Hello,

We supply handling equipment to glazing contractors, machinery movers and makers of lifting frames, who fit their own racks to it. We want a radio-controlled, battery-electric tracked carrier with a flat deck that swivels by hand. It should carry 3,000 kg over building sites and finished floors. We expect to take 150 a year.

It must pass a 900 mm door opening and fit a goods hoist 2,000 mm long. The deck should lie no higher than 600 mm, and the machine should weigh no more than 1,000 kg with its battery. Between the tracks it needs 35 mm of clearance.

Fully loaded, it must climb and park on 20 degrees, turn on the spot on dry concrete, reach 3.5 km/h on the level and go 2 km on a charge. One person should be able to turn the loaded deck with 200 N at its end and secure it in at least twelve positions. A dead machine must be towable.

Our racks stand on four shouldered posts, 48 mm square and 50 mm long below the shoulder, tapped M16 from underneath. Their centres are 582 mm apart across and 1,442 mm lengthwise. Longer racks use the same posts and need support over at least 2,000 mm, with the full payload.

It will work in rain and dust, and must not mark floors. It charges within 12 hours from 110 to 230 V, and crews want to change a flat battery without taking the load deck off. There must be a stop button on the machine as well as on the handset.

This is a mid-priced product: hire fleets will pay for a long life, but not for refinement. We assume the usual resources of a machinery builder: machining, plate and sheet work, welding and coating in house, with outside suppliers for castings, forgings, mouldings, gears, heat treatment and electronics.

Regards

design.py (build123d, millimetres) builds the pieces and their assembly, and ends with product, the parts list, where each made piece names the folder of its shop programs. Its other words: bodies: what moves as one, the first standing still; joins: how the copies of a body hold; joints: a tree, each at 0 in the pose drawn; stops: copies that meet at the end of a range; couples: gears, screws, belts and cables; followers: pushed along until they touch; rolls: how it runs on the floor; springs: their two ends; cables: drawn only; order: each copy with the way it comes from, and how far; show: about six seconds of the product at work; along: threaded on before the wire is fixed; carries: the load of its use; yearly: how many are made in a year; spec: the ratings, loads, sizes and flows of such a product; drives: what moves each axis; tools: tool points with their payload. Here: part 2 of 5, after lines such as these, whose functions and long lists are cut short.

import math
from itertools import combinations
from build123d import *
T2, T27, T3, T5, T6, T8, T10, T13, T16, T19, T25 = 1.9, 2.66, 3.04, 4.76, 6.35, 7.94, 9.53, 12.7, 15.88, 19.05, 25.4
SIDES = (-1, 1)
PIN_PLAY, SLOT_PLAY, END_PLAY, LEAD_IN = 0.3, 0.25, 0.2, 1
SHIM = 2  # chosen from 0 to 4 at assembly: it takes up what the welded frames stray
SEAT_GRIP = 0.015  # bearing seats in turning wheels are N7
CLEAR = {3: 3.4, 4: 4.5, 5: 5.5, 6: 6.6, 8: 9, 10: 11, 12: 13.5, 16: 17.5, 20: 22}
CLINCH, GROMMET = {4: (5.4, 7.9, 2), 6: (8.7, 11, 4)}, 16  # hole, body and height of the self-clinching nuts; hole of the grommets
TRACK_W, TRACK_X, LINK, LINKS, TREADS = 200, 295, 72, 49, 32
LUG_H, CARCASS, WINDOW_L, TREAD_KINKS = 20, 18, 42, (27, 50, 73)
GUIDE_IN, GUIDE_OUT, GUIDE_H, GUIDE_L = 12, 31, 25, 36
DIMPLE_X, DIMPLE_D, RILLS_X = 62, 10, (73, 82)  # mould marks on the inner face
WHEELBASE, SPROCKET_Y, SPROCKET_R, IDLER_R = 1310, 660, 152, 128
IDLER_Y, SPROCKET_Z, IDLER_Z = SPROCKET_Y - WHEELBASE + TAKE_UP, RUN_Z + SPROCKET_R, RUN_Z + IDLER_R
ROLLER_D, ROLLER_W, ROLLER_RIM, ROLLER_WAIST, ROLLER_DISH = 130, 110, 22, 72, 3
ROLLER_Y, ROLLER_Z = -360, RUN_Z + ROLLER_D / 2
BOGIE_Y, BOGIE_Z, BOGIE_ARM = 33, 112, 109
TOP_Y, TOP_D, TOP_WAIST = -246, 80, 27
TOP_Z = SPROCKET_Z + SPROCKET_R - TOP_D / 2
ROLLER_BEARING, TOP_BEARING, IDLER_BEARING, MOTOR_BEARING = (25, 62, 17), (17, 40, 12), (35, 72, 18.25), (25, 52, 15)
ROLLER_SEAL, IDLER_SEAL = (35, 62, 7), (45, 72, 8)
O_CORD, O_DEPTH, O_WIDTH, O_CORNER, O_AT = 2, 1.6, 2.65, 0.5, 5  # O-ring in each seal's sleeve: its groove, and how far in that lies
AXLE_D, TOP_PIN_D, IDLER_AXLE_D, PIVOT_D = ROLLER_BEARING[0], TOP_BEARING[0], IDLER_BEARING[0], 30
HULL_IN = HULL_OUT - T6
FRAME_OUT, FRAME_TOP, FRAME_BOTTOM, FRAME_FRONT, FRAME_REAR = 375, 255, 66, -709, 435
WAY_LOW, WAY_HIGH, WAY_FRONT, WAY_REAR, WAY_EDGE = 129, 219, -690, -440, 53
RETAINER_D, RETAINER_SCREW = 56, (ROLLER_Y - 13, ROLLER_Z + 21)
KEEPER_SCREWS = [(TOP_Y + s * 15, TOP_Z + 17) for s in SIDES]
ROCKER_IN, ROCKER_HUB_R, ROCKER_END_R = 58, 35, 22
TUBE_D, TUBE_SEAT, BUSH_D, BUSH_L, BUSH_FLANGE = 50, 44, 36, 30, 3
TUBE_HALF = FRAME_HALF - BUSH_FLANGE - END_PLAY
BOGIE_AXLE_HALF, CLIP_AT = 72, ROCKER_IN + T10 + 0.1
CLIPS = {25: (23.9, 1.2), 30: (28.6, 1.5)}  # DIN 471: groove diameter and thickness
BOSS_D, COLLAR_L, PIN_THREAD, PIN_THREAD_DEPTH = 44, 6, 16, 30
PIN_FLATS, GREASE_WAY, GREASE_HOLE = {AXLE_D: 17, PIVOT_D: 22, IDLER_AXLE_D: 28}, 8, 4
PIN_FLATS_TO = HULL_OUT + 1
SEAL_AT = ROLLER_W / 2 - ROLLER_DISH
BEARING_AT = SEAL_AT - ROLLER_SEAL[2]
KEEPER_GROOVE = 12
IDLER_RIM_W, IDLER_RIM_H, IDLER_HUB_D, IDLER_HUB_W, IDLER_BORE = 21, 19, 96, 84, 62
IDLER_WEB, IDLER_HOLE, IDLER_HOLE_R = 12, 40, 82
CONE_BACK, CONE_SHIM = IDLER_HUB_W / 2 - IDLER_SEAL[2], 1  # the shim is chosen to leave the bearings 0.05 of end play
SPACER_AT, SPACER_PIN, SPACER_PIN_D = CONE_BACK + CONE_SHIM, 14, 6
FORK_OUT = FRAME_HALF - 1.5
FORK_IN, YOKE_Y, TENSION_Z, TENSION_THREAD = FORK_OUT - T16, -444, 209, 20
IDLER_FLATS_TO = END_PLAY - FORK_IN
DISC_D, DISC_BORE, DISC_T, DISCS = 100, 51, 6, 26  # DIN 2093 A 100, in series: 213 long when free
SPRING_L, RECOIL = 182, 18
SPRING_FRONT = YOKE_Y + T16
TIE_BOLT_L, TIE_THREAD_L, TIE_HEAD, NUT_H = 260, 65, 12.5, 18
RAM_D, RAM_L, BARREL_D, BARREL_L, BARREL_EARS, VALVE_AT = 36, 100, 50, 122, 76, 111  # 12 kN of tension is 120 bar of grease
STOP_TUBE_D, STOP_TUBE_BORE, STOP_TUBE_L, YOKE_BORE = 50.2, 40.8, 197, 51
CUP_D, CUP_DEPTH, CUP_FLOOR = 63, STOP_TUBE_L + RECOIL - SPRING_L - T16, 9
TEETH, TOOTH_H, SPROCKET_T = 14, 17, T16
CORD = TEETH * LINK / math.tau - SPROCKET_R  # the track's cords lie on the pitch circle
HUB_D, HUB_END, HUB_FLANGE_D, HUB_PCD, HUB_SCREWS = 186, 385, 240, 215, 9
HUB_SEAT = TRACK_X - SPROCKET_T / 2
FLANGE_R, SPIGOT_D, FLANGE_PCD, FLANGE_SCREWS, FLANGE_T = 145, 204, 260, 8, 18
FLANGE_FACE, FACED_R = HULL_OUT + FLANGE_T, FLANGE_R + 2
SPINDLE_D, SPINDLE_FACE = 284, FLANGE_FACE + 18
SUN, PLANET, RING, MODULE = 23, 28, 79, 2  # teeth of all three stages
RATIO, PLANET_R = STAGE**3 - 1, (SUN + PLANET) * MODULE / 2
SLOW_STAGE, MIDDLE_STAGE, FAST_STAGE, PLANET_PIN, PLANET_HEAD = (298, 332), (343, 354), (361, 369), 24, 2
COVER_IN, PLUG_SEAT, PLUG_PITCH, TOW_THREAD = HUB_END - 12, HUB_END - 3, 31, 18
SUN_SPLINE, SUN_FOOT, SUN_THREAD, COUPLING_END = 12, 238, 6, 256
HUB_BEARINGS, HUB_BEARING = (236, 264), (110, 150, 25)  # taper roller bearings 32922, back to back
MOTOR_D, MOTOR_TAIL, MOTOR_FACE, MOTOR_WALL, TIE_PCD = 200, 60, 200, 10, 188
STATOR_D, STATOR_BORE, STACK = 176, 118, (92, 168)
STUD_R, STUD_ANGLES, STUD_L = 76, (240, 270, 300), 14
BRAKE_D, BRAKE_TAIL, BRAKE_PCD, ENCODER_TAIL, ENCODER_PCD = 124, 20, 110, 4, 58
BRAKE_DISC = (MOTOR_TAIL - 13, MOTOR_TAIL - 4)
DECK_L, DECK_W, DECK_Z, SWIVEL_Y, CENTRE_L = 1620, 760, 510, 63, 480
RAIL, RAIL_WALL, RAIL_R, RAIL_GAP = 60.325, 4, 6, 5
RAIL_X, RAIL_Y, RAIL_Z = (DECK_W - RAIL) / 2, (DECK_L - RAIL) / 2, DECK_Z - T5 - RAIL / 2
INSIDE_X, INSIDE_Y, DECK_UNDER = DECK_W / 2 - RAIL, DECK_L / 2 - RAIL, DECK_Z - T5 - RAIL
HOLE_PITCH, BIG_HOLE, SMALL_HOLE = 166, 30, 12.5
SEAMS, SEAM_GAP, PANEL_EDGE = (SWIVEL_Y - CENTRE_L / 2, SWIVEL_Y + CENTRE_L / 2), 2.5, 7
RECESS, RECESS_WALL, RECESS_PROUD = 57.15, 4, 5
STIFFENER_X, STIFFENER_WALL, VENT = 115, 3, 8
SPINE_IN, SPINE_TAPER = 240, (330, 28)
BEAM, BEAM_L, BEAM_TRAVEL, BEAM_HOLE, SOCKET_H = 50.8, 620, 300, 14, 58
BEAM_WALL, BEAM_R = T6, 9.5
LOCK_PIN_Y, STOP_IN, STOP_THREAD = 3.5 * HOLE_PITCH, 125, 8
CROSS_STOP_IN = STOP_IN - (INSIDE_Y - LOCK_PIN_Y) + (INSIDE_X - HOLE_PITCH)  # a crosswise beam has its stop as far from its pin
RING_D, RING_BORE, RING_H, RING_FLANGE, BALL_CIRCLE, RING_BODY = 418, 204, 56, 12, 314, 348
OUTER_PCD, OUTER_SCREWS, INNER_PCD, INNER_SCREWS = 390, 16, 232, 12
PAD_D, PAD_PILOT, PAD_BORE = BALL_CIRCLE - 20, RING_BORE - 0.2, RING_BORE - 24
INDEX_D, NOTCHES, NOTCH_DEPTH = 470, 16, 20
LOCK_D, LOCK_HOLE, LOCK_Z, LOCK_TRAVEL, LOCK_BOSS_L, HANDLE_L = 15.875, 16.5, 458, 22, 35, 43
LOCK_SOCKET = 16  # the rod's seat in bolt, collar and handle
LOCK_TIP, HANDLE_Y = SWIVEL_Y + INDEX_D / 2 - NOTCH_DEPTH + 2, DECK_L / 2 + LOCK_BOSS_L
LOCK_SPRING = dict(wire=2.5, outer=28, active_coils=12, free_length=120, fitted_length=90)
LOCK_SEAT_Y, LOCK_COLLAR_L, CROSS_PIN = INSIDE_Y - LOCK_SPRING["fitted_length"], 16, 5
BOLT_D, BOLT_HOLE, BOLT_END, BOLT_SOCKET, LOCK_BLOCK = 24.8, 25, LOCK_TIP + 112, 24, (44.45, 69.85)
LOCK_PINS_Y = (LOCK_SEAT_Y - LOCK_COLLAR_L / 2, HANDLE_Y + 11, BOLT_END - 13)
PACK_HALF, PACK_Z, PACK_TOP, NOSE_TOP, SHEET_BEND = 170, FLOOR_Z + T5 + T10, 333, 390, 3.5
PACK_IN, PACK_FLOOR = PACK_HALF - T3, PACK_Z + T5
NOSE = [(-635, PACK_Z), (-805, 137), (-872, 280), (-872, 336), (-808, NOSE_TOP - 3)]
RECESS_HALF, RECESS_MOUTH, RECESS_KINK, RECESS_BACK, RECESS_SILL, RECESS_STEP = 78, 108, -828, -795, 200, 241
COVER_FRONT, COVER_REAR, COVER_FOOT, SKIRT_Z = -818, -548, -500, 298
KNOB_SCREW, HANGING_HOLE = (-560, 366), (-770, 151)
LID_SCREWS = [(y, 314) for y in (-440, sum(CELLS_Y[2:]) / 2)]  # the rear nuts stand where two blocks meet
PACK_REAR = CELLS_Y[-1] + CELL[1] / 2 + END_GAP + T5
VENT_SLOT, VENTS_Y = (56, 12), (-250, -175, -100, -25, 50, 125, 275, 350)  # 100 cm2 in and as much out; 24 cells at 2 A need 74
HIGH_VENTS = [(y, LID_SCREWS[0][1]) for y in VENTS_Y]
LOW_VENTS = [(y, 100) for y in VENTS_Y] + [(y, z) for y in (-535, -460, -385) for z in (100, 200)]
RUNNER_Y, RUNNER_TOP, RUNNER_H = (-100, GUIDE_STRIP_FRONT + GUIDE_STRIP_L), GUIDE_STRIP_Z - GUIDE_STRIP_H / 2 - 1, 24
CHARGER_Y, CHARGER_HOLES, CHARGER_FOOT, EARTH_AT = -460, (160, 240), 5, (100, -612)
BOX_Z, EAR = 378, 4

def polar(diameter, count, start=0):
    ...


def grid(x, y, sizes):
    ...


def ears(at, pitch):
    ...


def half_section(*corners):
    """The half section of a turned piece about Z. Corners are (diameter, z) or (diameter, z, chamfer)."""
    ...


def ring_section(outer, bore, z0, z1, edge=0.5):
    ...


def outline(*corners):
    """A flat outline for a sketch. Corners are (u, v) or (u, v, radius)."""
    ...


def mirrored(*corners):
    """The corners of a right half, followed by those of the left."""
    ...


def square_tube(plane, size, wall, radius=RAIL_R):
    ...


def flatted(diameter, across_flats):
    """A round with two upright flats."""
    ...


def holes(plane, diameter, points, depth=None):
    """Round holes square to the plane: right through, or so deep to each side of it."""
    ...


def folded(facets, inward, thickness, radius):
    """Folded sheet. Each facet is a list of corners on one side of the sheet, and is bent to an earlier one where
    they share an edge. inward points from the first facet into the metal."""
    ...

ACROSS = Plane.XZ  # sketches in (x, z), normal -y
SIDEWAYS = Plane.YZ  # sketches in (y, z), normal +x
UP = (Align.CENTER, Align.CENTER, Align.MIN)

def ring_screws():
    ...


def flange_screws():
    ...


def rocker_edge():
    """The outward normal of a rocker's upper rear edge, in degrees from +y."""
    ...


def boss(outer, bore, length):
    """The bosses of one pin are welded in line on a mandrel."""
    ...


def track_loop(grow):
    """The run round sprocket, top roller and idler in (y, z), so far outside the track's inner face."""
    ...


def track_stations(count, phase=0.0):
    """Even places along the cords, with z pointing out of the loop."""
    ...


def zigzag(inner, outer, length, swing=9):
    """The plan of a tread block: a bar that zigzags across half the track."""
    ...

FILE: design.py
def make_track():
    skin = CARCASS - CORD
    with BuildPart() as tread:
        for z, inner, outer, length in ((skin - 11, 1.5, TRACK_W / 2 - 0.5, 82), (skin + LUG_H, 5, TRACK_W / 2 - 10, 56)):
            with BuildSketch(Plane.XY.offset(z)):
                add(zigzag(inner, outer, length))
        loft(ruled=True)
        mirror(about=Plane.YZ)
    with BuildPart() as rib:
        with BuildSketch(Plane.XY.offset(skin - 4)):
            add(zigzag(16, TRACK_W / 2 - 4, 9))
        extrude(amount=11)
        mirror(about=Plane.YZ)
    with BuildPart() as guide:
        for z, inner, outer, length in ((2 - CORD, GUIDE_IN, GUIDE_OUT, GUIDE_L), (-CORD - GUIDE_H, GUIDE_IN + 2, GUIDE_OUT - 6, GUIDE_L / 2)):
            with BuildSketch(Plane.XY.offset(z)):
                add(outline((inner, -length / 2), (outer, -length / 2), (outer, length / 2), (inner, length / 2)))
        loft(ruled=True)
        mirror(about=Plane.YZ)
    with BuildPart() as part:
        with BuildSketch(SIDEWAYS):
            add(Face(Wire(track_loop(CARCASS)), [Wire(track_loop(0))]))
        extrude(amount=TRACK_W / 2, both=True)
        with Locations(*track_stations(TREADS, 0.25)):
            add(tread.part)
        with Locations(*track_stations(TREADS, 0.75)):
            add(rib.part)
        with BuildSketch(SIDEWAYS):
            add(Face(Wire(track_loop(CARCASS + LUG_H + 30)), [Wire(track_loop(CARCASS + LUG_H))]))
        extrude(amount=TRACK_W, both=True, mode=Mode.SUBTRACT)
        for x in (s * x for s in SIDES for x in TREAD_KINKS):  # sipes
            with BuildSketch(SIDEWAYS.offset(x)):
                add(Face(Wire(track_loop(CARCASS + LUG_H + 5)), [Wire(track_loop(CARCASS + LUG_H - 3))]))
            extrude(amount=1, both=True, mode=Mode.SUBTRACT)
        for x in (s * x for s in SIDES for x in RILLS_X):
            with BuildSketch(SIDEWAYS.offset(x)):
                add(Face(Wire(track_loop(0.6)), [Wire(track_loop(-5))]))
            extrude(amount=0.75, both=True, mode=Mode.SUBTRACT)
        with Locations(*track_stations(TREADS, 0.75)), Locations(*((s * DIMPLE_X, 0, -CORD) for s in SIDES)):
            Cylinder(DIMPLE_D / 2, 6, mode=Mode.SUBTRACT)
        with Locations(*track_stations(LINKS, 0.5)):  # the sprocket's teeth enter between the steel cores
            Box(2 * GUIDE_IN - 1, WINDOW_L, 2 * CORD + 4, mode=Mode.SUBTRACT)
        with Locations(*track_stations(LINKS)):
            add(guide.part)
    return part.part


def hub_screws():
    return polar(HUB_PCD, HUB_SCREWS, 270)


def make_sprocket():
    root, tip = SPROCKET_R - 0.2, SPROCKET_R + TOOTH_H
    with BuildPart() as part:
        with BuildSketch():
            Circle(tip)
            with PolarLocations(0, TEETH):
                add(outline((root, -19, 8), (tip + 6, -34), (tip + 6, 34), (root, 19, 8)), mode=Mode.SUBTRACT)
        extrude(amount=SPROCKET_T)
        holes(Plane.XY, HUB_D, [(0, 0)])
        chamfer(part.edges().filter_by(GeomType.CIRCLE).filter_by(lambda edge: edge.is_closed), LEAD_IN)
        holes(Plane.XY, CLEAR[12], hub_screws())
    return part.part


def make_roller():
    """Runs on both sides of the guide teeth. The seat in each end takes a bearing and a lip seal."""
    end, seat, bore = ROLLER_W / 2, BEARING_AT - ROLLER_BEARING[2], ROLLER_BEARING[1] - SEAT_GRIP
    half = [(ROLLER_WAIST, end - ROLLER_RIM), (ROLLER_D, end - ROLLER_RIM, 2), (ROLLER_D, end, 2), (ROLLER_D - 26, end, 1), (ROLLER_D - 26, SEAL_AT), (bore, SEAL_AT, 0.8), (bore, seat), (50, seat)]
    with BuildPart() as part:
        revolve(half_section(*half, *((c[0], -c[1], *c[2:]) for c in reversed(half))), Axis.Z)
    return part.part


def make_lip_seal(seal):
    shaft, outside, width = seal
    with BuildPart() as part:
        revolve(half_section((outside, 0, 0.3), (outside, width, 0.3), (shaft - 0.1, width), (shaft - 0.1, 1), (shaft + 5, 1), (shaft + 5, width - 2), (outside - 4, width - 2), (outside - 4, 0)), Axis.Z)
    return part.part


def make_top_roller():
    end, seat = ROLLER_W / 2, ROLLER_W / 2 - TOP_BEARING[2]
    half = [(TOP_WAIST, end - ROLLER_RIM), (TOP_D, end - ROLLER_RIM, 2), (TOP_D, end, 2), (TOP_BEARING[1] - SEAT_GRIP, end, 0.8), (TOP_BEARING[1] - SEAT_GRIP, seat),
            (33, seat), (33, seat - 2), (19, seat - 2)]
    with BuildPart() as part:
        revolve(half_section(*half, *((c[0], -c[1], *c[2:]) for c in reversed(half))), Axis.Z)
    return part.part


def seal_sleeve(outer, axle, length):
    """The lip seal runs on its hard, ground face. The O-ring in its bore shuts the gap to the axle, and grips harder than the lip drags"""
    bore, root, near, far = axle + 0.1, axle + 2 * O_DEPTH, O_AT - O_WIDTH / 2, O_AT + O_WIDTH / 2
    with BuildPart() as part:
        revolve(half_section((bore, 0, 0.5), (outer, 0, 0.5), (outer, length, 0.5), (bore, length, 0.5), (bore, far), (root, far, O_CORNER), (root, near, O_CORNER), (bore, near)), Axis.Z)
    return part.part


def make_roller_spacer():
    return seal_sleeve(ROLLER_SEAL[0], AXLE_D, ROCKER_IN - BEARING_AT - END_PLAY)


def make_rocker():
    drop, edge = ROLLER_Z - BOGIE_Z, rocker_edge()
    under = 2 * math.degrees(math.atan2(drop, BOGIE_ARM)) - edge
    on = lambda y, z, r, angle: (y + r * math.cos(math.radians(angle)), z + r * math.sin(math.radians(angle)))
    with BuildPart() as part:
        with BuildSketch():
            with BuildLine():
                RadiusArc((0, ROCKER_HUB_R), on(0, 0, ROCKER_HUB_R, edge), ROCKER_HUB_R)
                Line(on(0, 0, ROCKER_HUB_R, edge), on(BOGIE_ARM, drop, ROCKER_END_R, edge))
                ThreePointArc(on(BOGIE_ARM, drop, ROCKER_END_R, edge), on(BOGIE_ARM, drop, ROCKER_END_R, 0), on(BOGIE_ARM, drop, ROCKER_END_R, under))
                low = on(0, 0, ROCKER_HUB_R + 3, -90)
                Line(on(BOGIE_ARM, drop, ROCKER_END_R, under), low)
                mirror(about=Plane.YZ)
            make_face()
        extrude(amount=T10 / 2, both=True)
        holes(Plane.XY, TUBE_SEAT, [(0, 0)])
        holes(Plane.XY, AXLE_D, [(s * BOGIE_ARM, drop) for s in SIDES])
    return part.part


def make_pivot_tube():
    """Its ends are eased, so that both axles have entered the second rocker and clock it before it grips."""
    seat, eased = ROCKER_IN + T10, TUBE_SEAT - 0.4
    half = [(TUBE_D, ROCKER_IN, 0.5), (TUBE_SEAT + 0.06, ROCKER_IN), (TUBE_SEAT + 0.06, seat), (eased, seat + 1), (eased, TUBE_HALF, 0.8),
            (BUSH_D, TUBE_HALF, 0.8), (BUSH_D, TUBE_HALF - BUSH_L), (BUSH_D - 3, TUBE_HALF - BUSH_L)]
    with BuildPart() as part:
        revolve(half_section(*half, *((c[0], -c[1], *c[2:]) for c in reversed(half))), Axis.Z)
    return part.part


def make_pivot_bush():
    with BuildPart() as part:
        revolve(half_section((PIVOT_D, BUSH_FLANGE - BUSH_L), (BUSH_D, BUSH_FLANGE - BUSH_L, 0.8), (BUSH_D, 0), (TUBE_SEAT, 0), (TUBE_SEAT, BUSH_FLANGE), (PIVOT_D, BUSH_FLANGE, 0.5)), Axis.Z)
    return part.part


def clip_groove(diameter, z):
    """Corners of a DIN 471 groove that starts at z."""
    root, width = CLIPS[round(diameter)][0], CLIPS[round(diameter)][1] + 0.1
    return [(diameter, z), (root, z), (root, z + width), (diameter, z + width)]


def make_bogie_axle():
    d, width = AXLE_D - 0.02, CLIPS[AXLE_D][1] + 0.1
    with BuildPart() as part:
        revolve(half_section((0, -BOGIE_AXLE_HALF), (d, -BOGIE_AXLE_HALF, 1), *clip_groove(d, -CLIP_AT - width), *clip_groove(d, CLIP_AT), (d, BOGIE_AXLE_HALF, 1), (0, BOGIE_AXLE_HALF)), Axis.Z)
    return part.part


def tapped_end(d, end):
    return [(d, end, 1), (PIN_THREAD, end, 0.5), (PIN_THREAD, end - PIN_THREAD_DEPTH), (0, end - PIN_THREAD_DEPTH)]


def inner_clip(d):
    """Where a pin's circlip lies, inside the hull."""
    return HULL_IN - CLIPS[d][1] - END_PLAY


def flats(size, to):
    """Two flats on a pin's lower end, as far as that z."""
    with Locations(*((0, s * (PIN_FLATS[size] + size) / 2, to) for s in SIDES)):
        Box(size, size, size, align=(Align.CENTER, Align.CENTER, Align.MAX), mode=Mode.SUBTRACT)


def frame_pin(size, play, end):
    """Its flats lie in the hull side, and hold it while its bolt is tightened to 100 Nm. It ends short of the frame's face, and end shims bring it
    just proud of that: the bolt then clamps washer and shims to the pin, and pulls on neither frame nor circlip"""
    d, clip = size - play, inner_clip(size)
    with BuildPart() as part:
        revolve(half_section((0, clip - 4), (d, clip - 4, 1), *clip_groove(d, clip), *tapped_end(d, end)), Axis.Z)
        flats(size, PIN_FLATS_TO)
    return part.part


def make_roller_axle():
    return frame_pin(AXLE_D, 0.02, FRAME_OUT - SHIM)


PIVOT_END = FRAME_OUT + COLLAR_L + END_PLAY - SHIM
GREASE_DEPTH = PIVOT_END - TRACK_X - 10


def make_pivot_pin():
    """Grease goes from its bolt to the room between the bushes, and drives the dirt out at their ends."""
    with BuildPart() as part:
        add(frame_pin(PIVOT_D, 0.05, PIVOT_END))
        holes(Plane.XY.offset(PIVOT_END), GREASE_WAY, [(0, 0)], GREASE_DEPTH)
        holes(ACROSS, GREASE_HOLE, [(0, TRACK_X + 16)])
    return part.part


def make_greaser_bolt():
    with BuildPart() as part:
        add(make_screw("ISO4017 M16x25"))
        with Locations((0, 0, HEADS["ISO4017"][PIN_THREAD][1])):
            CounterSinkHole(GREASE_HOLE / 2, 4, counter_sink_angle=120)
    return part.part


def make_shim(bore, thickness=SHIM):
    with BuildPart() as part:
        with BuildSketch():
            Circle({17: 24, 25: 35, 30: 42, 35: 45}[bore] / 2)
            Circle(bore / 2 + 0.05, mode=Mode.SUBTRACT)
        extrude(amount=thickness)
    return part.part


KEEPER_X = FRAME_OUT + T6


def make_top_pin():
    d, groove = TOP_PIN_D - 0.02, (KEEPER_X - 0.05, KEEPER_X + T3 + 0.15)
    with BuildPart() as part:
        revolve(half_section((0, HULL_IN), (d, HULL_IN, 1), (d, groove[0]), (KEEPER_GROOVE, groove[0]), (KEEPER_GROOVE, groove[1]), (d, groove[1]), (d, KEEPER_X + 11, 1), (0, KEEPER_X + 11)), Axis.Z)
    return part.part


def make_keeper():
    """Its fork drops into the groove of the top pin."""
    with BuildPart() as part:
        with BuildSketch(SIDEWAYS):
            add(outline(*mirrored((KEEPER_GROOVE / 2 + 0.2, -22, 2), (19, -22, 5), (26, 27, 12))))
            Circle(KEEPER_GROOVE / 2 + 0.2, mode=Mode.SUBTRACT)
            Rectangle(KEEPER_GROOVE + 0.4, 30, align=(Align.CENTER, Align.MAX), mode=Mode.SUBTRACT)
        extrude(amount=T3 / 2, both=True)
        holes(SIDEWAYS, CLEAR[4], [(y - TOP_Y, z - TOP_Z) for y, z in KEEPER_SCREWS])
    return part.part


def make_retainer():
    with BuildPart() as part:
        with BuildSketch(SIDEWAYS):
            Circle(RETAINER_D / 2 + 1)
            add(outline(*mirrored((RETAINER_D / 2 + 5, FRAME_BOTTOM - ROLLER_Z, 3), (RETAINER_D / 2 + 1, 0))))
        extrude(amount=T5 / 2, both=True)
        holes(SIDEWAYS, CLEAR[PIN_THREAD], [(0, 0)])
        holes(SIDEWAYS, CLEAR[4], [(RETAINER_SCREW[0] - ROLLER_Y, RETAINER_SCREW[1] - ROLLER_Z)])
    return part.part


def make_pivot_washer():
    with BuildPart() as part:
        with BuildSketch():
            Circle(TUBE_D / 2)
            Circle(CLEAR[PIN_THREAD] / 2, mode=Mode.SUBTRACT)
        extrude(amount=T3)
    return part.part


def idler_casting(stock=0.0):
    """The wheel as it is cast, parted in its middle, with that much stock where it is turned."""
    rim, hub, web = IDLER_RIM_W / 2 + stock, IDLER_HUB_W / 2 + stock, IDLER_WEB / 2
    inside = IDLER_R - IDLER_RIM_H
    half = [(IDLER_R + stock, rim), (inside + rim - web, rim), (inside, web, 6), (IDLER_HUB_D / 2 + 1, web, 8), (IDLER_HUB_D / 2, hub), (0, hub)]
    with BuildPart() as part:
        with BuildSketch(ACROSS):
            add(outline(*[(IDLER_R + 1.2 * stock, 0)] * (stock > 0), *half, *((c[0], -c[1], *c[2:]) for c in reversed(half))))
        revolve(axis=Axis.Z)
        with PolarLocations(IDLER_HOLE_R, 6, 30):
            for way in SIDES:
                Cone(IDLER_HOLE / 2, IDLER_HOLE / 2 + 1, IDLER_RIM_W, align=UP, rotation=(90 + 90 * way, 0, 0), mode=Mode.SUBTRACT)
    return part.part


def make_idler():
    """Each end of the hub takes a taper roller bearing and a lip seal. Back to back, the bearings bear 61 apart: the drive's peak pull
    and 6 kN sideways on the rim put 26 kN on one, against a static rating of 56"""
    end, seat = IDLER_HUB_W / 2, CONE_BACK - IDLER_BEARING[2]
    bore = IDLER_BEARING[1] - SEAT_GRIP
    half = [(0, end), (bore + 2 * LEAD_IN, end), (bore, end - LEAD_IN), (bore, seat), (IDLER_BORE, seat)]
    with BuildPart() as part:
        add(idler_casting())
        chamfer(part.edges().filter_by(GeomType.CIRCLE).group_by(SortBy.RADIUS)[-1], 2)
        revolve(half_section(*half, *((d, -z) for d, z in reversed(half))), Axis.Z, mode=Mode.SUBTRACT)
    return part.part


def make_idler_axle():
    with BuildPart() as part:
        revolve(half_section((0, -FORK_OUT), (IDLER_AXLE_D - 0.02, -FORK_OUT, 1), (IDLER_AXLE_D - 0.02, FORK_OUT, 1), (0, FORK_OUT)), Axis.Z)
        flats(IDLER_AXLE_D, IDLER_FLATS_TO)
        holes(ACROSS, SPACER_PIN_D, [(0, s * (SPACER_AT + SPACER_PIN)) for s in SIDES])
    return part.part


def make_idler_spacer():
    """Pinned to the axle: it backs the bearing's cone, and keeps the axle in the fork."""
    with BuildPart() as part:
        add(seal_sleeve(IDLER_SEAL[0], IDLER_AXLE_D, FORK_IN - SHIM - END_PLAY - SPACER_AT))
        holes(ACROSS, SPACER_PIN_D, [(0, SPACER_PIN)])
    return part.part


def make_spacer_pin():
    """Bears 30 kN; side load and the cones' thrust come to 14."""
    return make_rod(SPACER_PIN_D + 0.06, 0, IDLER_SEAL[0])


def make_fork_arm(across_flats=2 * IDLER_AXLE_D):
    low, high = WAY_LOW + 1, WAY_HIGH - 1
    with BuildPart() as part:
        with BuildSketch(SIDEWAYS):
            add(outline((WAY_FRONT, low, 10), (SPRING_FRONT + 8, low, 10), (SPRING_FRONT + 8, high, 6), (WAY_FRONT, high, 10)))
            with Locations((IDLER_Y, IDLER_Z)):
                add(flatted(IDLER_AXLE_D + PIN_PLAY, across_flats), mode=Mode.SUBTRACT)
        extrude(amount=T16 / 2, both=True)
    return part.part


def make_keyed_arm():
    """The fork's inner arm: it holds the axle by its flats, against the drag of seals and bearings"""
    return make_fork_arm(PIN_FLATS[IDLER_AXLE_D] + PIN_PLAY)


def make_yoke():
    with BuildPart() as part:
        with BuildSketch(ACROSS):
            add(outline(*mirrored((FORK_IN, -36), (FORK_IN, WAY_HIGH - TENSION_Z - 3))))
            Circle(DISC_D / 2)
        extrude(amount=-T16)
        holes(ACROSS, YOKE_BORE, [(0, 0)])
    return part.part


def make_yoke_cup():
    """The stop tube slides in it, and meets its floor before the discs lie flat."""
    hole, end = TENSION_THREAD + 1, CUP_DEPTH + CUP_FLOOR
    with BuildPart() as part:
        revolve(half_section((YOKE_BORE, 0, 0.5), (CUP_D, 0, 0.5), (CUP_D, end, 1), (hole, end, 0.5), (hole, CUP_DEPTH), (YOKE_BORE, CUP_DEPTH)), Axis.Z)
    return part.part


def make_spring_seat():
    with BuildPart() as part:
        with BuildSketch():
            Circle(DISC_D / 2 + 1)
            Circle(TENSION_THREAD / 2 + SLOT_PLAY, mode=Mode.SUBTRACT)
        extrude(amount=T16)
    return part.part


def make_stop_tube():
    """Guides the discs, and runs on through the yoke. Its chamfer leads the last two on as a press closes the stack."""
    with BuildPart() as part:
        revolve(half_section((STOP_TUBE_BORE, 0), (STOP_TUBE_D, 0, 0.5), (STOP_TUBE_D, STOP_TUBE_L, 2), (STOP_TUBE_BORE, STOP_TUBE_L)), Axis.Z)
    return part.part


def make_tensioner_barrel():
    """Grease behind the ram sets the track's tension. The flange bears on the thrust rib at z = 0."""
    with BuildPart() as part:
        with BuildSketch():
            Circle(BARREL_D / 2 + 6)
            SlotCenterToCenter(BARREL_EARS, 16)
        extrude(amount=-TIE_HEAD)
        revolve(half_section((0, 0), (BARREL_D, 0), (BARREL_D, BARREL_L, 1), (0, BARREL_L)), Axis.Z)
        holes(Plane.XY, RAM_D, [(0, 0)], RAM_L)
        holes(Plane.XY, GREASE_HOLE, [(0, 0)], VALVE_AT + GREASE_HOLE / 2 + 1)
        holes(SIDEWAYS.offset(BARREL_D / 2), GREASE_HOLE - 1, [(0, VALVE_AT)], BARREL_D / 2)
        holes(SIDEWAYS.offset(BARREL_D / 2), 12, [(0, VALVE_AT)], 14)
        holes(Plane.XY, 6, ears((0, 0), BARREL_EARS))
    return part.part


def make_tensioner_ram():
    return make_rod(RAM_D - 0.1, 0, RAM_L)


def make_grease_valve():
    """Faces the hatch. A grease gun on its nipple tightens the track; one turn with a 17 socket lets the grease out."""
    with BuildPart() as part:
        spline(17, 0, 12)
        revolve(half_section((0, -12), (12, -12, 0.5), (12, 12), (7, 12), (5, 20), (6.5, 22), (6.5, 24), (4, 27), (0, 27)), Axis.Z)
        holes(Plane.XY, 2, [(0, 0)])
    return part.part


def make_recoil_spring():
    pitch = SPRING_L / DISCS
    cone, pairs = pitch - DISC_T, [2 * pitch * k for k in range(DISCS // 2)]
    outside = [c for z in pairs for c in ((DISC_D, z + DISC_T), (DISC_BORE + 6, z + pitch), (DISC_D, z + pitch + cone))]
    inside = [c for z in reversed(pairs) for c in ((DISC_BORE, z + pitch + DISC_T), (DISC_BORE, z + cone), (DISC_D - 6, z))]
    with BuildPart() as part:
        revolve(half_section((DISC_D, 0), *outside, (DISC_D, SPRING_L), (DISC_D - 6, SPRING_L), *inside), Axis.Z)
    return part.part


# ---- Bought track drive: hub reducer, motor, brake and encoder. Gears are drawn at their pitch circles


def planet_places():
    return polar(2 * PLANET_R, 3, 270)


def planet_pins(stage):
    with Locations(*((x, y, stage[0]) for x, y in planet_places())):
        Cylinder(PLANET_PIN / 2, stage[1] - stage[0], align=UP)
        with Locations((0, 0, stage[1] - stage[0])):
            Cylinder(PLANET_PIN / 2 + 5, PLANET_HEAD, align=UP)


def tie_screws():
    return polar(TIE_PCD, 4, 45)


def make_reducer_spindle():
    bore, outer, width = HUB_BEARING
    nut, sun = HUB_BEARINGS[1] + width, SUN * MODULE
    with BuildPart() as part:
        revolve(half_section((80, MOTOR_FACE, 0.5), (SPIGOT_D - 0.2, MOTOR_FACE, 1), (SPIGOT_D - 0.2, FLANGE_FACE), (SPINDLE_D, FLANGE_FACE, 1), (SPINDLE_D, SPINDLE_FACE, 1),
                             (outer - 4, SPINDLE_FACE), (outer - 4, HUB_BEARINGS[0] - 1), (bore + 20, HUB_BEARINGS[0] - 1), (bore + 20, HUB_BEARINGS[0]), (bore, HUB_BEARINGS[0]),
                             (bore, nut), (bore + 20, nut), (bore + 20, SLOW_STAGE[0]), (sun, SLOW_STAGE[0]), (sun, MOTOR_FACE + 5), (80, MOTOR_FACE + 5)), Axis.Z)
        planet_pins(SLOW_STAGE)
        holes(Plane.XY, CLEAR[12], flange_screws())
        holes(Plane.XY.offset(MOTOR_FACE), 6, tie_screws(), 14)
    return part.part


def make_taper_ring(bearing, outer):
    """Cone with its rollers, or cup. The cone's back lies at z = 0."""
    bore, outside, width = bearing
    race = [(outside - 10, 0), (outside - 10, 3), (outside - 20, width)]
    with BuildPart() as part:
        if outer:
            revolve(half_section(*((d + 0.1, z) for d, z in race), (outside, width, 0.3), (outside, 0, 0.3)), Axis.Z)
        else:
            revolve(half_section(*race, (bore, width, 0.3), (bore, 0, 0.3)), Axis.Z)
    return part.part


def make_reducer_hub():
    outer, width = HUB_BEARING[1:]
    inner, far = HUB_BEARINGS[0] + width, HUB_BEARINGS[1] + width
    with BuildPart() as part:
        revolve(half_section((176, 227), (200, 227, 2), (200, HUB_SEAT - 18), (HUB_FLANGE_D, HUB_SEAT - 18, 1), (HUB_FLANGE_D, HUB_SEAT, 1), (HUB_D - 0.05, HUB_SEAT),
                             (HUB_D - 0.05, HUB_END, 1.5), (172, HUB_END, 1), (172, COVER_IN), (RING * MODULE, COVER_IN), (RING * MODULE, far), (outer, far),
                             (outer, HUB_BEARINGS[1]), (outer - 12, HUB_BEARINGS[1]), (outer - 12, inner), (outer, inner), (outer, HUB_BEARINGS[0]), (176, HUB_BEARINGS[0])), Axis.Z)
        holes(Plane.XY, 12, hub_screws())
    return part.part


def make_reducer_cover():
    face, seats = HUB_END - 1, Plane(Pos(0, 0, PLUG_SEAT) * Rot(0, 0, 32))
    with BuildPart() as part:
        revolve(half_section((TOW_THREAD, COVER_IN), (172, COVER_IN), (172, face - 4), (158, face - 4), (158, face, 1.5), (TOW_THREAD, face)), Axis.Z)
        with BuildSketch(seats):
            for k, diameter in enumerate((26, 32, 26)):
                with Locations((0, k * PLUG_PITCH)):
                    Circle(diameter / 2)
            with Locations((0, -48)):  # seat of the type plate
                Rectangle(78, 34)
        extrude(amount=face - PLUG_SEAT, mode=Mode.SUBTRACT)
        with BuildSketch(seats):  # level and drain plugs
            with Locations((0, PLUG_PITCH)):
                RegularPolygon(11, 6, major_radius=False)
            with Locations((0, 2 * PLUG_PITCH)):
                Circle(11)
                RegularPolygon(4, 6, major_radius=False, mode=Mode.SUBTRACT)
        extrude(amount=4.5)
    return part.part


def make_tow_plug():
    """To tow a dead machine: chock it, couple a rigid bar to the towing eye, take out this plug at each side, draw the sun shaft with an M6 screw, and put the plug back.
    The track then runs free of motor and brake."""
    with BuildPart() as part:
        revolve(half_section((0, COVER_IN - PLUG_SEAT), (TOW_THREAD, COVER_IN - PLUG_SEAT, 0.5), (TOW_THREAD, 0), (22, 0), (22, 4.5, 0.5), (0, 4.5)), Axis.Z)
        spline(8, -2, 4.5, Mode.SUBTRACT)
    return part.part


def make_face_seal():
    with BuildPart() as part:
        revolve(ring_section(175.8, HUB_BEARING[1] - 4, SPINDLE_FACE, HUB_BEARINGS[0] - 1), Axis.Z)
    return part.part


def make_planet(stage):
    with BuildPart() as part:
        revolve(ring_section(PLANET * MODULE - 0.4, PLANET_PIN + 0.06, stage[0] + END_PLAY, stage[1] - END_PLAY), Axis.Z)
    return part.part


def make_carrier(stage, slower):
    """Carries the planets of one stage, and is the sun of the slower one."""
    sun, plate, foot = SUN * MODULE - 0.08, slower[1] + PLANET_HEAD + END_PLAY, slower[0] + END_PLAY
    with BuildPart() as part:
        revolve(half_section((15, foot), (sun, foot, 1), (sun, plate), (130, plate, 1), (130, stage[0]), (15, stage[0])), Axis.Z)
        planet_pins(stage)
    return part.part


def spline(across_flats, z0, z1, mode=Mode.ADD):
    """A hexagon."""
    with BuildSketch(Plane.XY.offset(z0), mode=Mode.PRIVATE) as section:
        RegularPolygon(across_flats / 2, 6, major_radius=False)
    extrude(section.sketch, amount=z1 - z0, mode=mode)


def make_motor_coupling():
    with BuildPart() as part:
        revolve(half_section((0, MOTOR_FACE + 6), (36, MOTOR_FACE + 6, 1), (36, COUPLING_END, 2), (0, COUPLING_END)), Axis.Z)
        spline(19.05, MOTOR_FACE + 6, 234, Mode.SUBTRACT)
        spline(SUN_SPLINE + 0.05, SUN_FOOT, COUPLING_END, Mode.SUBTRACT)
    return part.part


def make_sun_shaft():
    """Slides in the motor's coupling and in the first sun; only the tow plug keeps it there"""
    with BuildPart() as part:
        spline(SUN_SPLINE, SUN_FOOT, COVER_IN - END_PLAY)
        holes(Plane.XY.offset(COVER_IN), SUN_THREAD, [(0, 0)], 12)
    return part.part


def make_sun_gear():
    with BuildPart() as part:
        add(make_rod(SUN * MODULE - 0.08, FAST_STAGE[0] + END_PLAY, COVER_IN - END_PLAY))
        spline(SUN_SPLINE + 0.05, FAST_STAGE[0], COVER_IN, Mode.SUBTRACT)
    return part.part


def stud_places():
    return [polar(2 * STUD_R, 1, angle)[0] for angle in STUD_ANGLES]


def brake_screws():
    return polar(BRAKE_PCD, 3, 90)


def make_motor_case():
    seat, width = MOTOR_BEARING[1:]
    tail, face = MOTOR_TAIL + MOTOR_WALL, MOTOR_FACE - MOTOR_WALL
    with BuildPart() as part:
        revolve(half_section((30, MOTOR_TAIL), (MOTOR_D, MOTOR_TAIL, 1), (MOTOR_D, MOTOR_FACE, 1), (79.95, MOTOR_FACE), (79.95, MOTOR_FACE + 4, 0.5), (30, MOTOR_FACE + 4),
                             (30, MOTOR_FACE), (seat, MOTOR_FACE), (seat, MOTOR_FACE - width), (seat + 14, MOTOR_FACE - width), (seat + 20, face), (STATOR_D, face),
                             (STATOR_D, tail), (seat + 20, tail), (seat + 14, MOTOR_TAIL + 3 + width), (seat, MOTOR_TAIL + 3 + width), (seat, MOTOR_TAIL + 3), (30, MOTOR_TAIL + 3)), Axis.Z)
        with Locations(*((x, y, MOTOR_TAIL - STUD_L) for x, y in stud_places())):  # terminals U, V and W
            Cylinder(7, STUD_L, align=UP)
        holes(Plane.XY, CLEAR[6], tie_screws())
        holes(Plane.XY.offset(MOTOR_TAIL), 6, brake_screws(), MOTOR_WALL + 1)
    return part.part


def make_motor_stator():
    with BuildPart() as part:
        revolve(ring_section(STATOR_D, STATOR_BORE, *STACK), Axis.Z)
    return part.part


def make_winding_head():
    with BuildPart() as part:
        revolve(half_section((STATOR_BORE + 6, 0), (STATOR_D - 12, 0), (STATOR_D - 12, 18, 6), (STATOR_BORE + 6, 18, 6)), Axis.Z)
    return part.part


def make_motor_rotor():
    bore, width = MOTOR_BEARING[0], MOTOR_BEARING[2]
    tail, face, hub = MOTOR_TAIL + 3 + width, MOTOR_FACE - width, (BRAKE_DISC[0] - 2, BRAKE_DISC[1] + 2)
    with BuildPart() as part:
        revolve(half_section((0, ENCODER_TAIL + 4), (10, ENCODER_TAIL + 4, 0.5), (10, hub[0] - 1), (19, hub[0] - 1), (19, hub[1]), (bore, hub[1]), (bore, tail), (32, tail), (32, STACK[0]),
                             (STATOR_BORE - 1, STACK[0], 2), (STATOR_BORE - 1, STACK[1], 2), (32, STACK[1]), (32, face), (bore, face), (bore, MOTOR_FACE + 6), (0, MOTOR_FACE + 6)), Axis.Z)
        spline(19, MOTOR_FACE + 6, 232)
        spline(19.2, *hub)
    return part.part


def encoder_screws():
    return polar(ENCODER_PCD, 2, 90)


def make_brake_body():
    with BuildPart() as part:
        revolve(half_section((10.1, BRAKE_TAIL), (BRAKE_D, BRAKE_TAIL, 1), (BRAKE_D, MOTOR_TAIL), (34, MOTOR_TAIL), (34, BRAKE_DISC[1]), (98, BRAKE_DISC[1]),
                             (98, BRAKE_DISC[0]), (30, BRAKE_DISC[0]), (30, BRAKE_TAIL + 10), (10.1, BRAKE_TAIL + 10)), Axis.Z)
        holes(Plane.XY, CLEAR[6], brake_screws())
        holes(Plane.XY.offset(BRAKE_TAIL), 4, encoder_screws(), 10)
    return part.part


def make_brake_disc():
    low, high = BRAKE_DISC[0] + 0.15, BRAKE_DISC[1] - 0.15
    with BuildPart() as part:
        revolve(half_section((0, low), (96, low), (96, high), (0, high)), Axis.Z)
        spline(19.25, *BRAKE_DISC, Mode.SUBTRACT)
    return part.part


def make_encoder():
    with BuildPart() as part:
        revolve(half_section((0, ENCODER_TAIL), (44, ENCODER_TAIL, 2), (44, BRAKE_TAIL - EAR), (68, BRAKE_TAIL - EAR), (68, BRAKE_TAIL), (10.6, BRAKE_TAIL), (10.6, ENCODER_TAIL + 3), (0, ENCODER_TAIL + 3)), Axis.Z)
        holes(Plane.XY, CLEAR[4], encoder_screws())
    return part.part

# ---- Swivel


def deck_screws():
    return polar(INNER_PCD, INNER_SCREWS)


def race(diameter):
    """Corners of the four-point raceway on a ring's face of that diameter, from below."""
    return [(diameter, RING_H / 2 - 9), (diameter + 14, RING_H / 2), (diameter, RING_H / 2 + 9)]


def make_slewing_outer_ring():
    with BuildPart() as part:
        revolve(half_section((BALL_CIRCLE, 0, 0.5), *race(BALL_CIRCLE), (BALL_CIRCLE, RING_H - 10), (RING_BODY, RING_H - 10, 1), (RING_BODY, RING_FLANGE),
                             (RING_D, RING_FLANGE, 1), (RING_D, 0, 1)), Axis.Z)
        holes(Plane.XY, CLEAR[12], ring_screws())
    return part.part


def make_slewing_inner_ring():
    """Its two grease nipples face inward: with the pack out they are reached from the tunnel, through the ring seat."""
    face = BALL_CIRCLE - 0.2
    with BuildPart() as part:
        revolve(half_section((face, 10, 1), *race(face), (face, RING_H, 1), (RING_BORE, RING_H, 1), (RING_BORE, RING_H - 18, 1), (BALL_CIRCLE - 36, RING_H - 18), (BALL_CIRCLE - 36, 10, 1)), Axis.Z)
        holes(Plane.XY, 12, deck_screws())
        with PolarLocations(BALL_CIRCLE / 2 - 17, 2, 90), Locations(Pos(0, 0, RING_H / 2 - 4) * Rot(0, -90, 0)):
            Cylinder(4, 6, align=UP)
            Cylinder(3.25, 15, align=UP)
    return part.part


def make_index_spacer():
    """Lifts the index ring to the height of the lock bolt"""
    with BuildPart() as part:
        with BuildSketch():
            Circle(RING_D / 2)
            Circle(RING_BODY / 2 + 0.3, mode=Mode.SUBTRACT)
        extrude(amount=T10)
        holes(Plane.XY, CLEAR[12], ring_screws())
    return part.part


def make_index_ring():
    rim, slot = INDEX_D / 2, BOLT_D / 2 + 0.3
    with BuildPart() as part:
        with BuildSketch():
            Circle(rim)
            Circle(RING_BODY / 2 + 0.3, mode=Mode.SUBTRACT)
            with PolarLocations(0, NOTCHES):
                add(outline(*((x, y) for y, x in mirrored((slot, rim - NOTCH_DEPTH), (slot, rim - 4), (slot + 6, rim + 2)))), mode=Mode.SUBTRACT)
        extrude(amount=T16)
        holes(Plane.XY, CLEAR[12], ring_screws())
    return part.part


def make_lock_bolt():
    """The rod only draws it"""
    floor = BOLT_END - BOLT_SOCKET
    with BuildPart() as part:
        revolve(half_section((0, LOCK_TIP), (BOLT_D, LOCK_TIP, 1), (BOLT_D, BOLT_END, 1), (LOCK_SOCKET, BOLT_END), (LOCK_SOCKET, floor), (0, floor)), Axis.Z)
        holes(SIDEWAYS, CROSS_PIN, [(0, LOCK_PINS_Y[2])])
    return part.part


def make_lock_block():
    """Stands in the line of the rear cross tube, and guides the lock bolt over its whole length: 130 MPa at the mouth"""
    with BuildPart() as part:
        Box(LOCK_BLOCK[0], RAIL, LOCK_BLOCK[1], align=(Align.CENTER, Align.MIN, Align.MAX))
        holes(ACROSS, BOLT_HOLE, [(0, LOCK_Z - DECK_Z + T5)])
    return part.part


LOCK_ROD_TIP, LOCK_ROD_END = BOLT_END - BOLT_SOCKET + 1, HANDLE_Y + 22


def make_lock_rod():
    with BuildPart() as part:
        revolve(half_section((0, LOCK_ROD_TIP), (LOCK_D, LOCK_ROD_TIP, 1), (LOCK_D, LOCK_ROD_END, 1), (0, LOCK_ROD_END)), Axis.Z)
        holes(SIDEWAYS, CROSS_PIN, [(0, y) for y in LOCK_PINS_Y])
    return part.part


def make_lock_collar():
    """Seats the spring; its sleeve ends the pull on the handle."""
    bore, sleeve = LOCK_SOCKET, LOCK_SPRING["fitted_length"] - LOCK_TRAVEL
    with BuildPart() as part:
        revolve(half_section((bore, -LOCK_COLLAR_L, 0.5), (LOCK_SPRING["outer"], -LOCK_COLLAR_L, 0.5), (LOCK_SPRING["outer"], 0, 0.5), (21, 0), (21, sleeve, 0.5), (bore, sleeve, 0.5)), Axis.Z)
        holes(SIDEWAYS, CROSS_PIN, [(0, -LOCK_COLLAR_L / 2)])
    return part.part


def make_lock_spring():
    with BuildPart() as part:
        with BuildSketch():
            Circle(LOCK_SPRING["outer"] / 2)
            Circle(LOCK_SPRING["outer"] / 2 - LOCK_SPRING["wire"], mode=Mode.SUBTRACT)
        extrude(amount=LOCK_SPRING["fitted_length"])
    return part.part


def make_lock_boss():
    return boss(30, LOCK_D, LOCK_BOSS_L)


def make_t_handle():
    with BuildPart() as part:
        with BuildSketch(SIDEWAYS):
            add(outline(*mirrored((12, 20), (12, HANDLE_L - 19, 4), (43, HANDLE_L - 16, 4), (43, HANDLE_L - 3, 4), (14, HANDLE_L))))
        extrude(amount=9, both=True)
        Cylinder(13, 24, align=UP)
        holes(Plane.XY, LOCK_SOCKET, [(0, 0)], LOCK_ROD_END - HANDLE_Y + 0.5)
        holes(SIDEWAYS, CROSS_PIN, [(0, LOCK_PINS_Y[1] - HANDLE_Y)])
    return part.part


# ---- Deck weldment. Tubes are built along y, with their outer wall toward +x.

SIDE_RAIL_HALF, END_RAIL_HALF = INSIDE_Y - RAIL_GAP, INSIDE_X - RAIL_GAP
OUTER_WALL, INNER_WALL, LOWER_WALL = SIDEWAYS.offset(RAIL / 2), SIDEWAYS.offset(-RAIL / 2), Plane.XY.offset(-RAIL / 2)
WALL_CUT = RAIL_WALL + 2


def make_side_rail():
    with BuildPart() as part:
        extrude(square_tube(ACROSS, RAIL, RAIL_WALL), amount=SIDE_RAIL_HALF, both=True)
        holes(OUTER_WALL, BIG_HOLE, [(k * HOLE_PITCH, 0) for k in range(-4, 5)], WALL_CUT)
        holes(OUTER_WALL, SMALL_HOLE, [((k + 0.5) * HOLE_PITCH, 0) for k in range(-4, 4)], WALL_CUT)
        holes(INNER_WALL, SMALL_HOLE, [(s * LOCK_PIN_Y, 0) for s in SIDES], WALL_CUT)
        holes(LOWER_WALL, CLEAR[STOP_THREAD], [(0, s * (INSIDE_Y - STOP_IN)) for s in SIDES], WALL_CUT)
    return part.part


def end_rail(lock):
    """A beam that is set crosswise goes in here, with its pin and stop screw."""
    with BuildPart() as part:
        extrude(square_tube(ACROSS, RAIL, RAIL_WALL), amount=END_RAIL_HALF, both=True)
        holes(OUTER_WALL, BIG_HOLE, [((k + 0.5) * HOLE_PITCH, 0) for k in range(-2, 2)], WALL_CUT)
        holes(OUTER_WALL, SMALL_HOLE, [(k * HOLE_PITCH, 0) for k in (-1, 0, 1) if k or not lock], WALL_CUT)
        holes(INNER_WALL, SMALL_HOLE, [(s * HOLE_PITCH, 0) for s in SIDES], WALL_CUT)
        holes(LOWER_WALL, CLEAR[STOP_THREAD], [(0, s * (INSIDE_X - CROSS_STOP_IN)) for s in SIDES], WALL_CUT)
        if lock:
            holes(SIDEWAYS, LOCK_HOLE, [(0, LOCK_Z - RAIL_Z)])
    return part.part


def make_front_rail():
    return end_rail(False)


def make_rear_rail():
    return end_rail(True)


def vented_tube(length, wall=RAIL_WALL):
    with BuildPart() as part:
        extrude(square_tube(ACROSS, RAIL, wall), amount=length / 2, both=True)
        holes(LOWER_WALL, VENT, [(0, 0)], WALL_CUT)
    return part.part


def make_cross_tube():
    return vented_tube(2 * SPINE_IN)


def make_half_tube():
    """From the lock block to a spine"""
    return vented_tube(SPINE_IN - LOCK_BLOCK[0] / 2)


def make_cross_stub():
    """Carries the cross tube on from the spine to the side rail"""
    return vented_tube(INSIDE_X - SPINE_IN - T13)


def make_spine():
    """Runs unbroken past the slewing ring from end rail to end rail. With the payload on the four end recesses the deck
    stays under 170 MPa, and on the drawn-out beams under 250, hence the S460"""
    top, sill, (run, rise) = DECK_Z - T5, DECK_Z - T16, SPINE_TAPER
    with BuildPart() as part:
        with BuildSketch(SIDEWAYS):
            add(outline(*mirrored((INSIDE_Y - run, DECK_UNDER), (INSIDE_Y, DECK_UNDER + rise), (INSIDE_Y, top))))
            with Locations((SWIVEL_Y, sill)):
                Rectangle(CENTRE_L + SLOT_PLAY, T16, align=(Align.CENTER, Align.MIN), mode=Mode.SUBTRACT)
        extrude(amount=T13 / 2, both=True)
    return part.part


STIFFENERS = ((-INSIDE_Y, SEAMS[0] - RAIL), (SEAMS[1] + RAIL, INSIDE_Y))


def stiffener(span):
    return vented_tube(span[1] - span[0], STIFFENER_WALL)


def make_front_stiffener():
    return stiffener(STIFFENERS[0])


def make_rear_stiffener():
    return stiffener(STIFFENERS[1])


def make_centre_plate():
    with BuildPart() as part:
        with BuildSketch():
            Rectangle(2 * INSIDE_X, CENTRE_L)
            with Locations(*((s * INSIDE_X, 0) for s in SIDES)):
                Rectangle(2 * RECESS, RECESS + 2 * SLOT_PLAY, mode=Mode.SUBTRACT)
        extrude(amount=-T16)
        holes(Plane.XY, 20, deck_screws())
    return part.part


def make_hub_pad():
    """Faced once it is welded to the centre plate; the middle stays standing as a pilot in the slewing ring's bore."""
    with BuildPart() as part:
        Cylinder(PAD_D / 2, T10, align=UP)
        with Locations((0, 0, T10 - T13)):
            Cylinder(PAD_PILOT / 2, T13 - T10, align=UP)
        holes(Plane.XY, PAD_BORE, [(0, 0)])
        holes(Plane.XY, CLEAR[12], deck_screws())
    return part.part


def deck_panel(length):
    """From its seam at y = 0 to the end of the deck, notched round the recesses and the corner sockets."""
    edge, inside, play = DECK_W / 2 - PANEL_EDGE, length - RAIL, SLOT_PLAY
    with BuildPart() as part:
        with BuildSketch():
            add(outline(*mirrored((edge, SEAM_GAP), (edge, inside - RAIL_GAP, 2), (INSIDE_X + play, inside - RAIL_GAP), (INSIDE_X + play, inside - RECESS - play),
                                  (INSIDE_X - RECESS - play, inside - RECESS - play), (INSIDE_X - RECESS - play, inside + play), (END_RAIL_HALF, inside + play),
                                  (END_RAIL_HALF, length - PANEL_EDGE, 2))))
        extrude(amount=-T5)
    return part.part


def make_front_panel():
    return deck_panel(DECK_L / 2 + SEAMS[0])


def make_rear_panel():
    return deck_panel(DECK_L / 2 - SEAMS[1])


def make_edge_strip():
    with BuildPart() as part:
        with BuildSketch():
            add(outline((INSIDE_X + SEAM_GAP, -CENTRE_L / 2), (DECK_W / 2 - PANEL_EDGE, -CENTRE_L / 2), (DECK_W / 2 - PANEL_EDGE, CENTRE_L / 2), (INSIDE_X + SEAM_GAP, CENTRE_L / 2)))
        extrude(amount=-T5)
    return part.part


RECESS_H = DECK_Z + RECESS_PROUD - DECK_UNDER


def make_recess_tube():
    with BuildPart() as part:
        extrude(square_tube(Plane.XY, RECESS, RECESS_WALL), amount=RECESS_H)
    return part.part


def make_recess_floor():
    """Attachments are bolted down through its hole."""
    with BuildPart() as part:
        with BuildSketch():
            RectangleRounded(RECESS - 2 * RECESS_WALL - SLOT_PLAY, RECESS - 2 * RECESS_WALL - SLOT_PLAY, 3)
            Circle(CLEAR[16] / 2, mode=Mode.SUBTRACT)
        extrude(amount=T6)
    return part.part


def make_corner_plate():
    """Ties side rail and end rail from below. Its origin is their inner corner; two of the four lie upside down."""
    tip, edge = -STOP_IN - 22, RAIL - 10
    with BuildPart() as part:
        with BuildSketch():
            add(outline((edge, tip, 8), (edge, -RAIL_GAP, 3), (-RAIL_GAP, -RAIL_GAP), (-RAIL_GAP, edge, 3), (tip, edge, 8), (tip, 0, 8), (0, tip, 8)))
        extrude(amount=T8 / 2, both=True)
        holes(Plane.XY, STOP_THREAD, [(RAIL / 2, -STOP_IN), (-CROSS_STOP_IN, RAIL / 2)])
        holes(Plane.XY, 28, [(-RECESS / 2, -RECESS / 2)])
    return part.part


BEAM_HOLES = [LOCK_PIN_Y - out for out in (0, HOLE_PITCH, BEAM_TRAVEL)]
BEAM_SLOT = (INSIDE_Y - STOP_IN - BEAM_TRAVEL - STOP_THREAD / 2, INSIDE_Y - STOP_IN + STOP_THREAD / 2, CLEAR[STOP_THREAD])


def make_beam():
    """Built where it lies in the rear half of a side rail. The stop screw runs in the slot.
    Drawn out, with a quarter of the payload on its socket, it has 212 MPa at the rail's mouth."""
    with BuildPart() as part:
        extrude(square_tube(ACROSS.offset(-INSIDE_Y), BEAM, BEAM_WALL, BEAM_R), amount=BEAM_L)
        holes(SIDEWAYS, BEAM_HOLE, [(y, 0) for y in BEAM_HOLES])
        with BuildSketch(Plane.XY.offset(-BEAM / 2)):
            with Locations((0, (BEAM_SLOT[0] + BEAM_SLOT[1]) / 2)):
                SlotOverall(BEAM_SLOT[1] - BEAM_SLOT[0], BEAM_SLOT[2], rotation=90)
        extrude(amount=BEAM_WALL + 2, mode=Mode.SUBTRACT)
    return part.part


def make_corner_socket():
    with BuildPart() as part:
        extrude(square_tube(Plane.XY, RAIL, RAIL_WALL), amount=SOCKET_H / 2, both=True)
    return part.part


# ---- Battery pack


def along(a, b, axis, value):
    """The point of the line from a to b whose coordinate on that axis has the value."""
    share = (value - a[axis]) / (b[axis] - a[axis])
    return tuple(p + (q - p) * share for p, q in zip(a, b))


def mouth(y):
    """Half the width of the nose's recess."""
    return RECESS_HALF + max(RECESS_KINK - y, 0) * (RECESS_MOUTH - RECESS_HALF) / (RECESS_KINK - NOSE[2][0])


SILL, BROW = along(NOSE[1], NOSE[2], 1, RECESS_SILL), along(NOSE[3], NOSE[4], 0, RECESS_KINK)


def make_pack_floor():
    with BuildPart() as part:
        with BuildSketch():
            add(outline(*mirrored((PACK_IN, NOSE[0][0]), (PACK_IN, PACK_REAR))))
        extrude(amount=T5)
        holes(Plane.XY, 5, [*grid(0, CHARGER_Y, CHARGER_HOLES), EARTH_AT])
        holes(Plane.XY, 12, [(0, NOSE[0][0] + 20)])  # drain
    return part.part


def slots(plane, size, points, rotation=0):
    """Slots right through, square to the plane."""
    with BuildSketch(mode=Mode.PRIVATE) as section:
        with Locations(*points):
            SlotOverall(*size, rotation=rotation)
    extrude(plane * section.sketch, amount=500, both=True, mode=Mode.SUBTRACT)


def make_pack_runner():
    """Runs under the hull's guide strip, and keeps the pack's tail down once its middle is past the skids"""
    (front, rear), low = RUNNER_Y, RUNNER_TOP - RUNNER_H
    with BuildPart() as part:
        with BuildSketch(SIDEWAYS):
            add(outline((front, low, 4), (rear, low, 4), (rear, RUNNER_TOP - 10, 4), (rear - 30, RUNNER_TOP, 20), (front, RUNNER_TOP, 4)))
        extrude(amount=T8 / 2, both=True)
    return part.part


def make_pack_side():
    with BuildPart() as part:
        with BuildSketch(SIDEWAYS):
            add(outline((PACK_REAR, PACK_Z), *NOSE, (COVER_REAR - 4, NOSE_TOP - 3), (COVER_FOOT - 4, PACK_TOP - 3), (PACK_REAR, PACK_TOP - 3)))
        extrude(amount=T3 / 2, both=True)
        holes(SIDEWAYS, CLINCH[6][0], [KNOB_SCREW])
        holes(SIDEWAYS, CLINCH[4][0], LID_SCREWS)
        holes(SIDEWAYS, 6, [HANGING_HOLE])
        slots(SIDEWAYS, VENT_SLOT, LOW_VENTS + HIGH_VENTS)
    return part.part


def make_nose():
    w = PACK_IN
    chin = mirrored((w, *along(NOSE[0], NOSE[1], 0, NOSE[0][0] - 1.2)), (w, *NOSE[1]))
    face = mirrored((w, *NOSE[1]), (w, *NOSE[2]), (RECESS_MOUTH, *NOSE[2]), (mouth(SILL[0]), *SILL))
    arms = [[(s * x, *p) for x, p in corners] for s in SIDES for corners in (
        ((w, NOSE[2]), (w, NOSE[3]), (RECESS_MOUTH, NOSE[3]), (RECESS_MOUTH, NOSE[2])),
        ((w, NOSE[3]), (w, NOSE[4]), (RECESS_HALF, NOSE[4]), (RECESS_HALF, BROW), (RECESS_MOUTH, NOSE[3])))]
    with BuildPart() as part:
        add(folded([face, chin, *arms], (0, 1, 0), T3, SHEET_BEND))
    return part.part
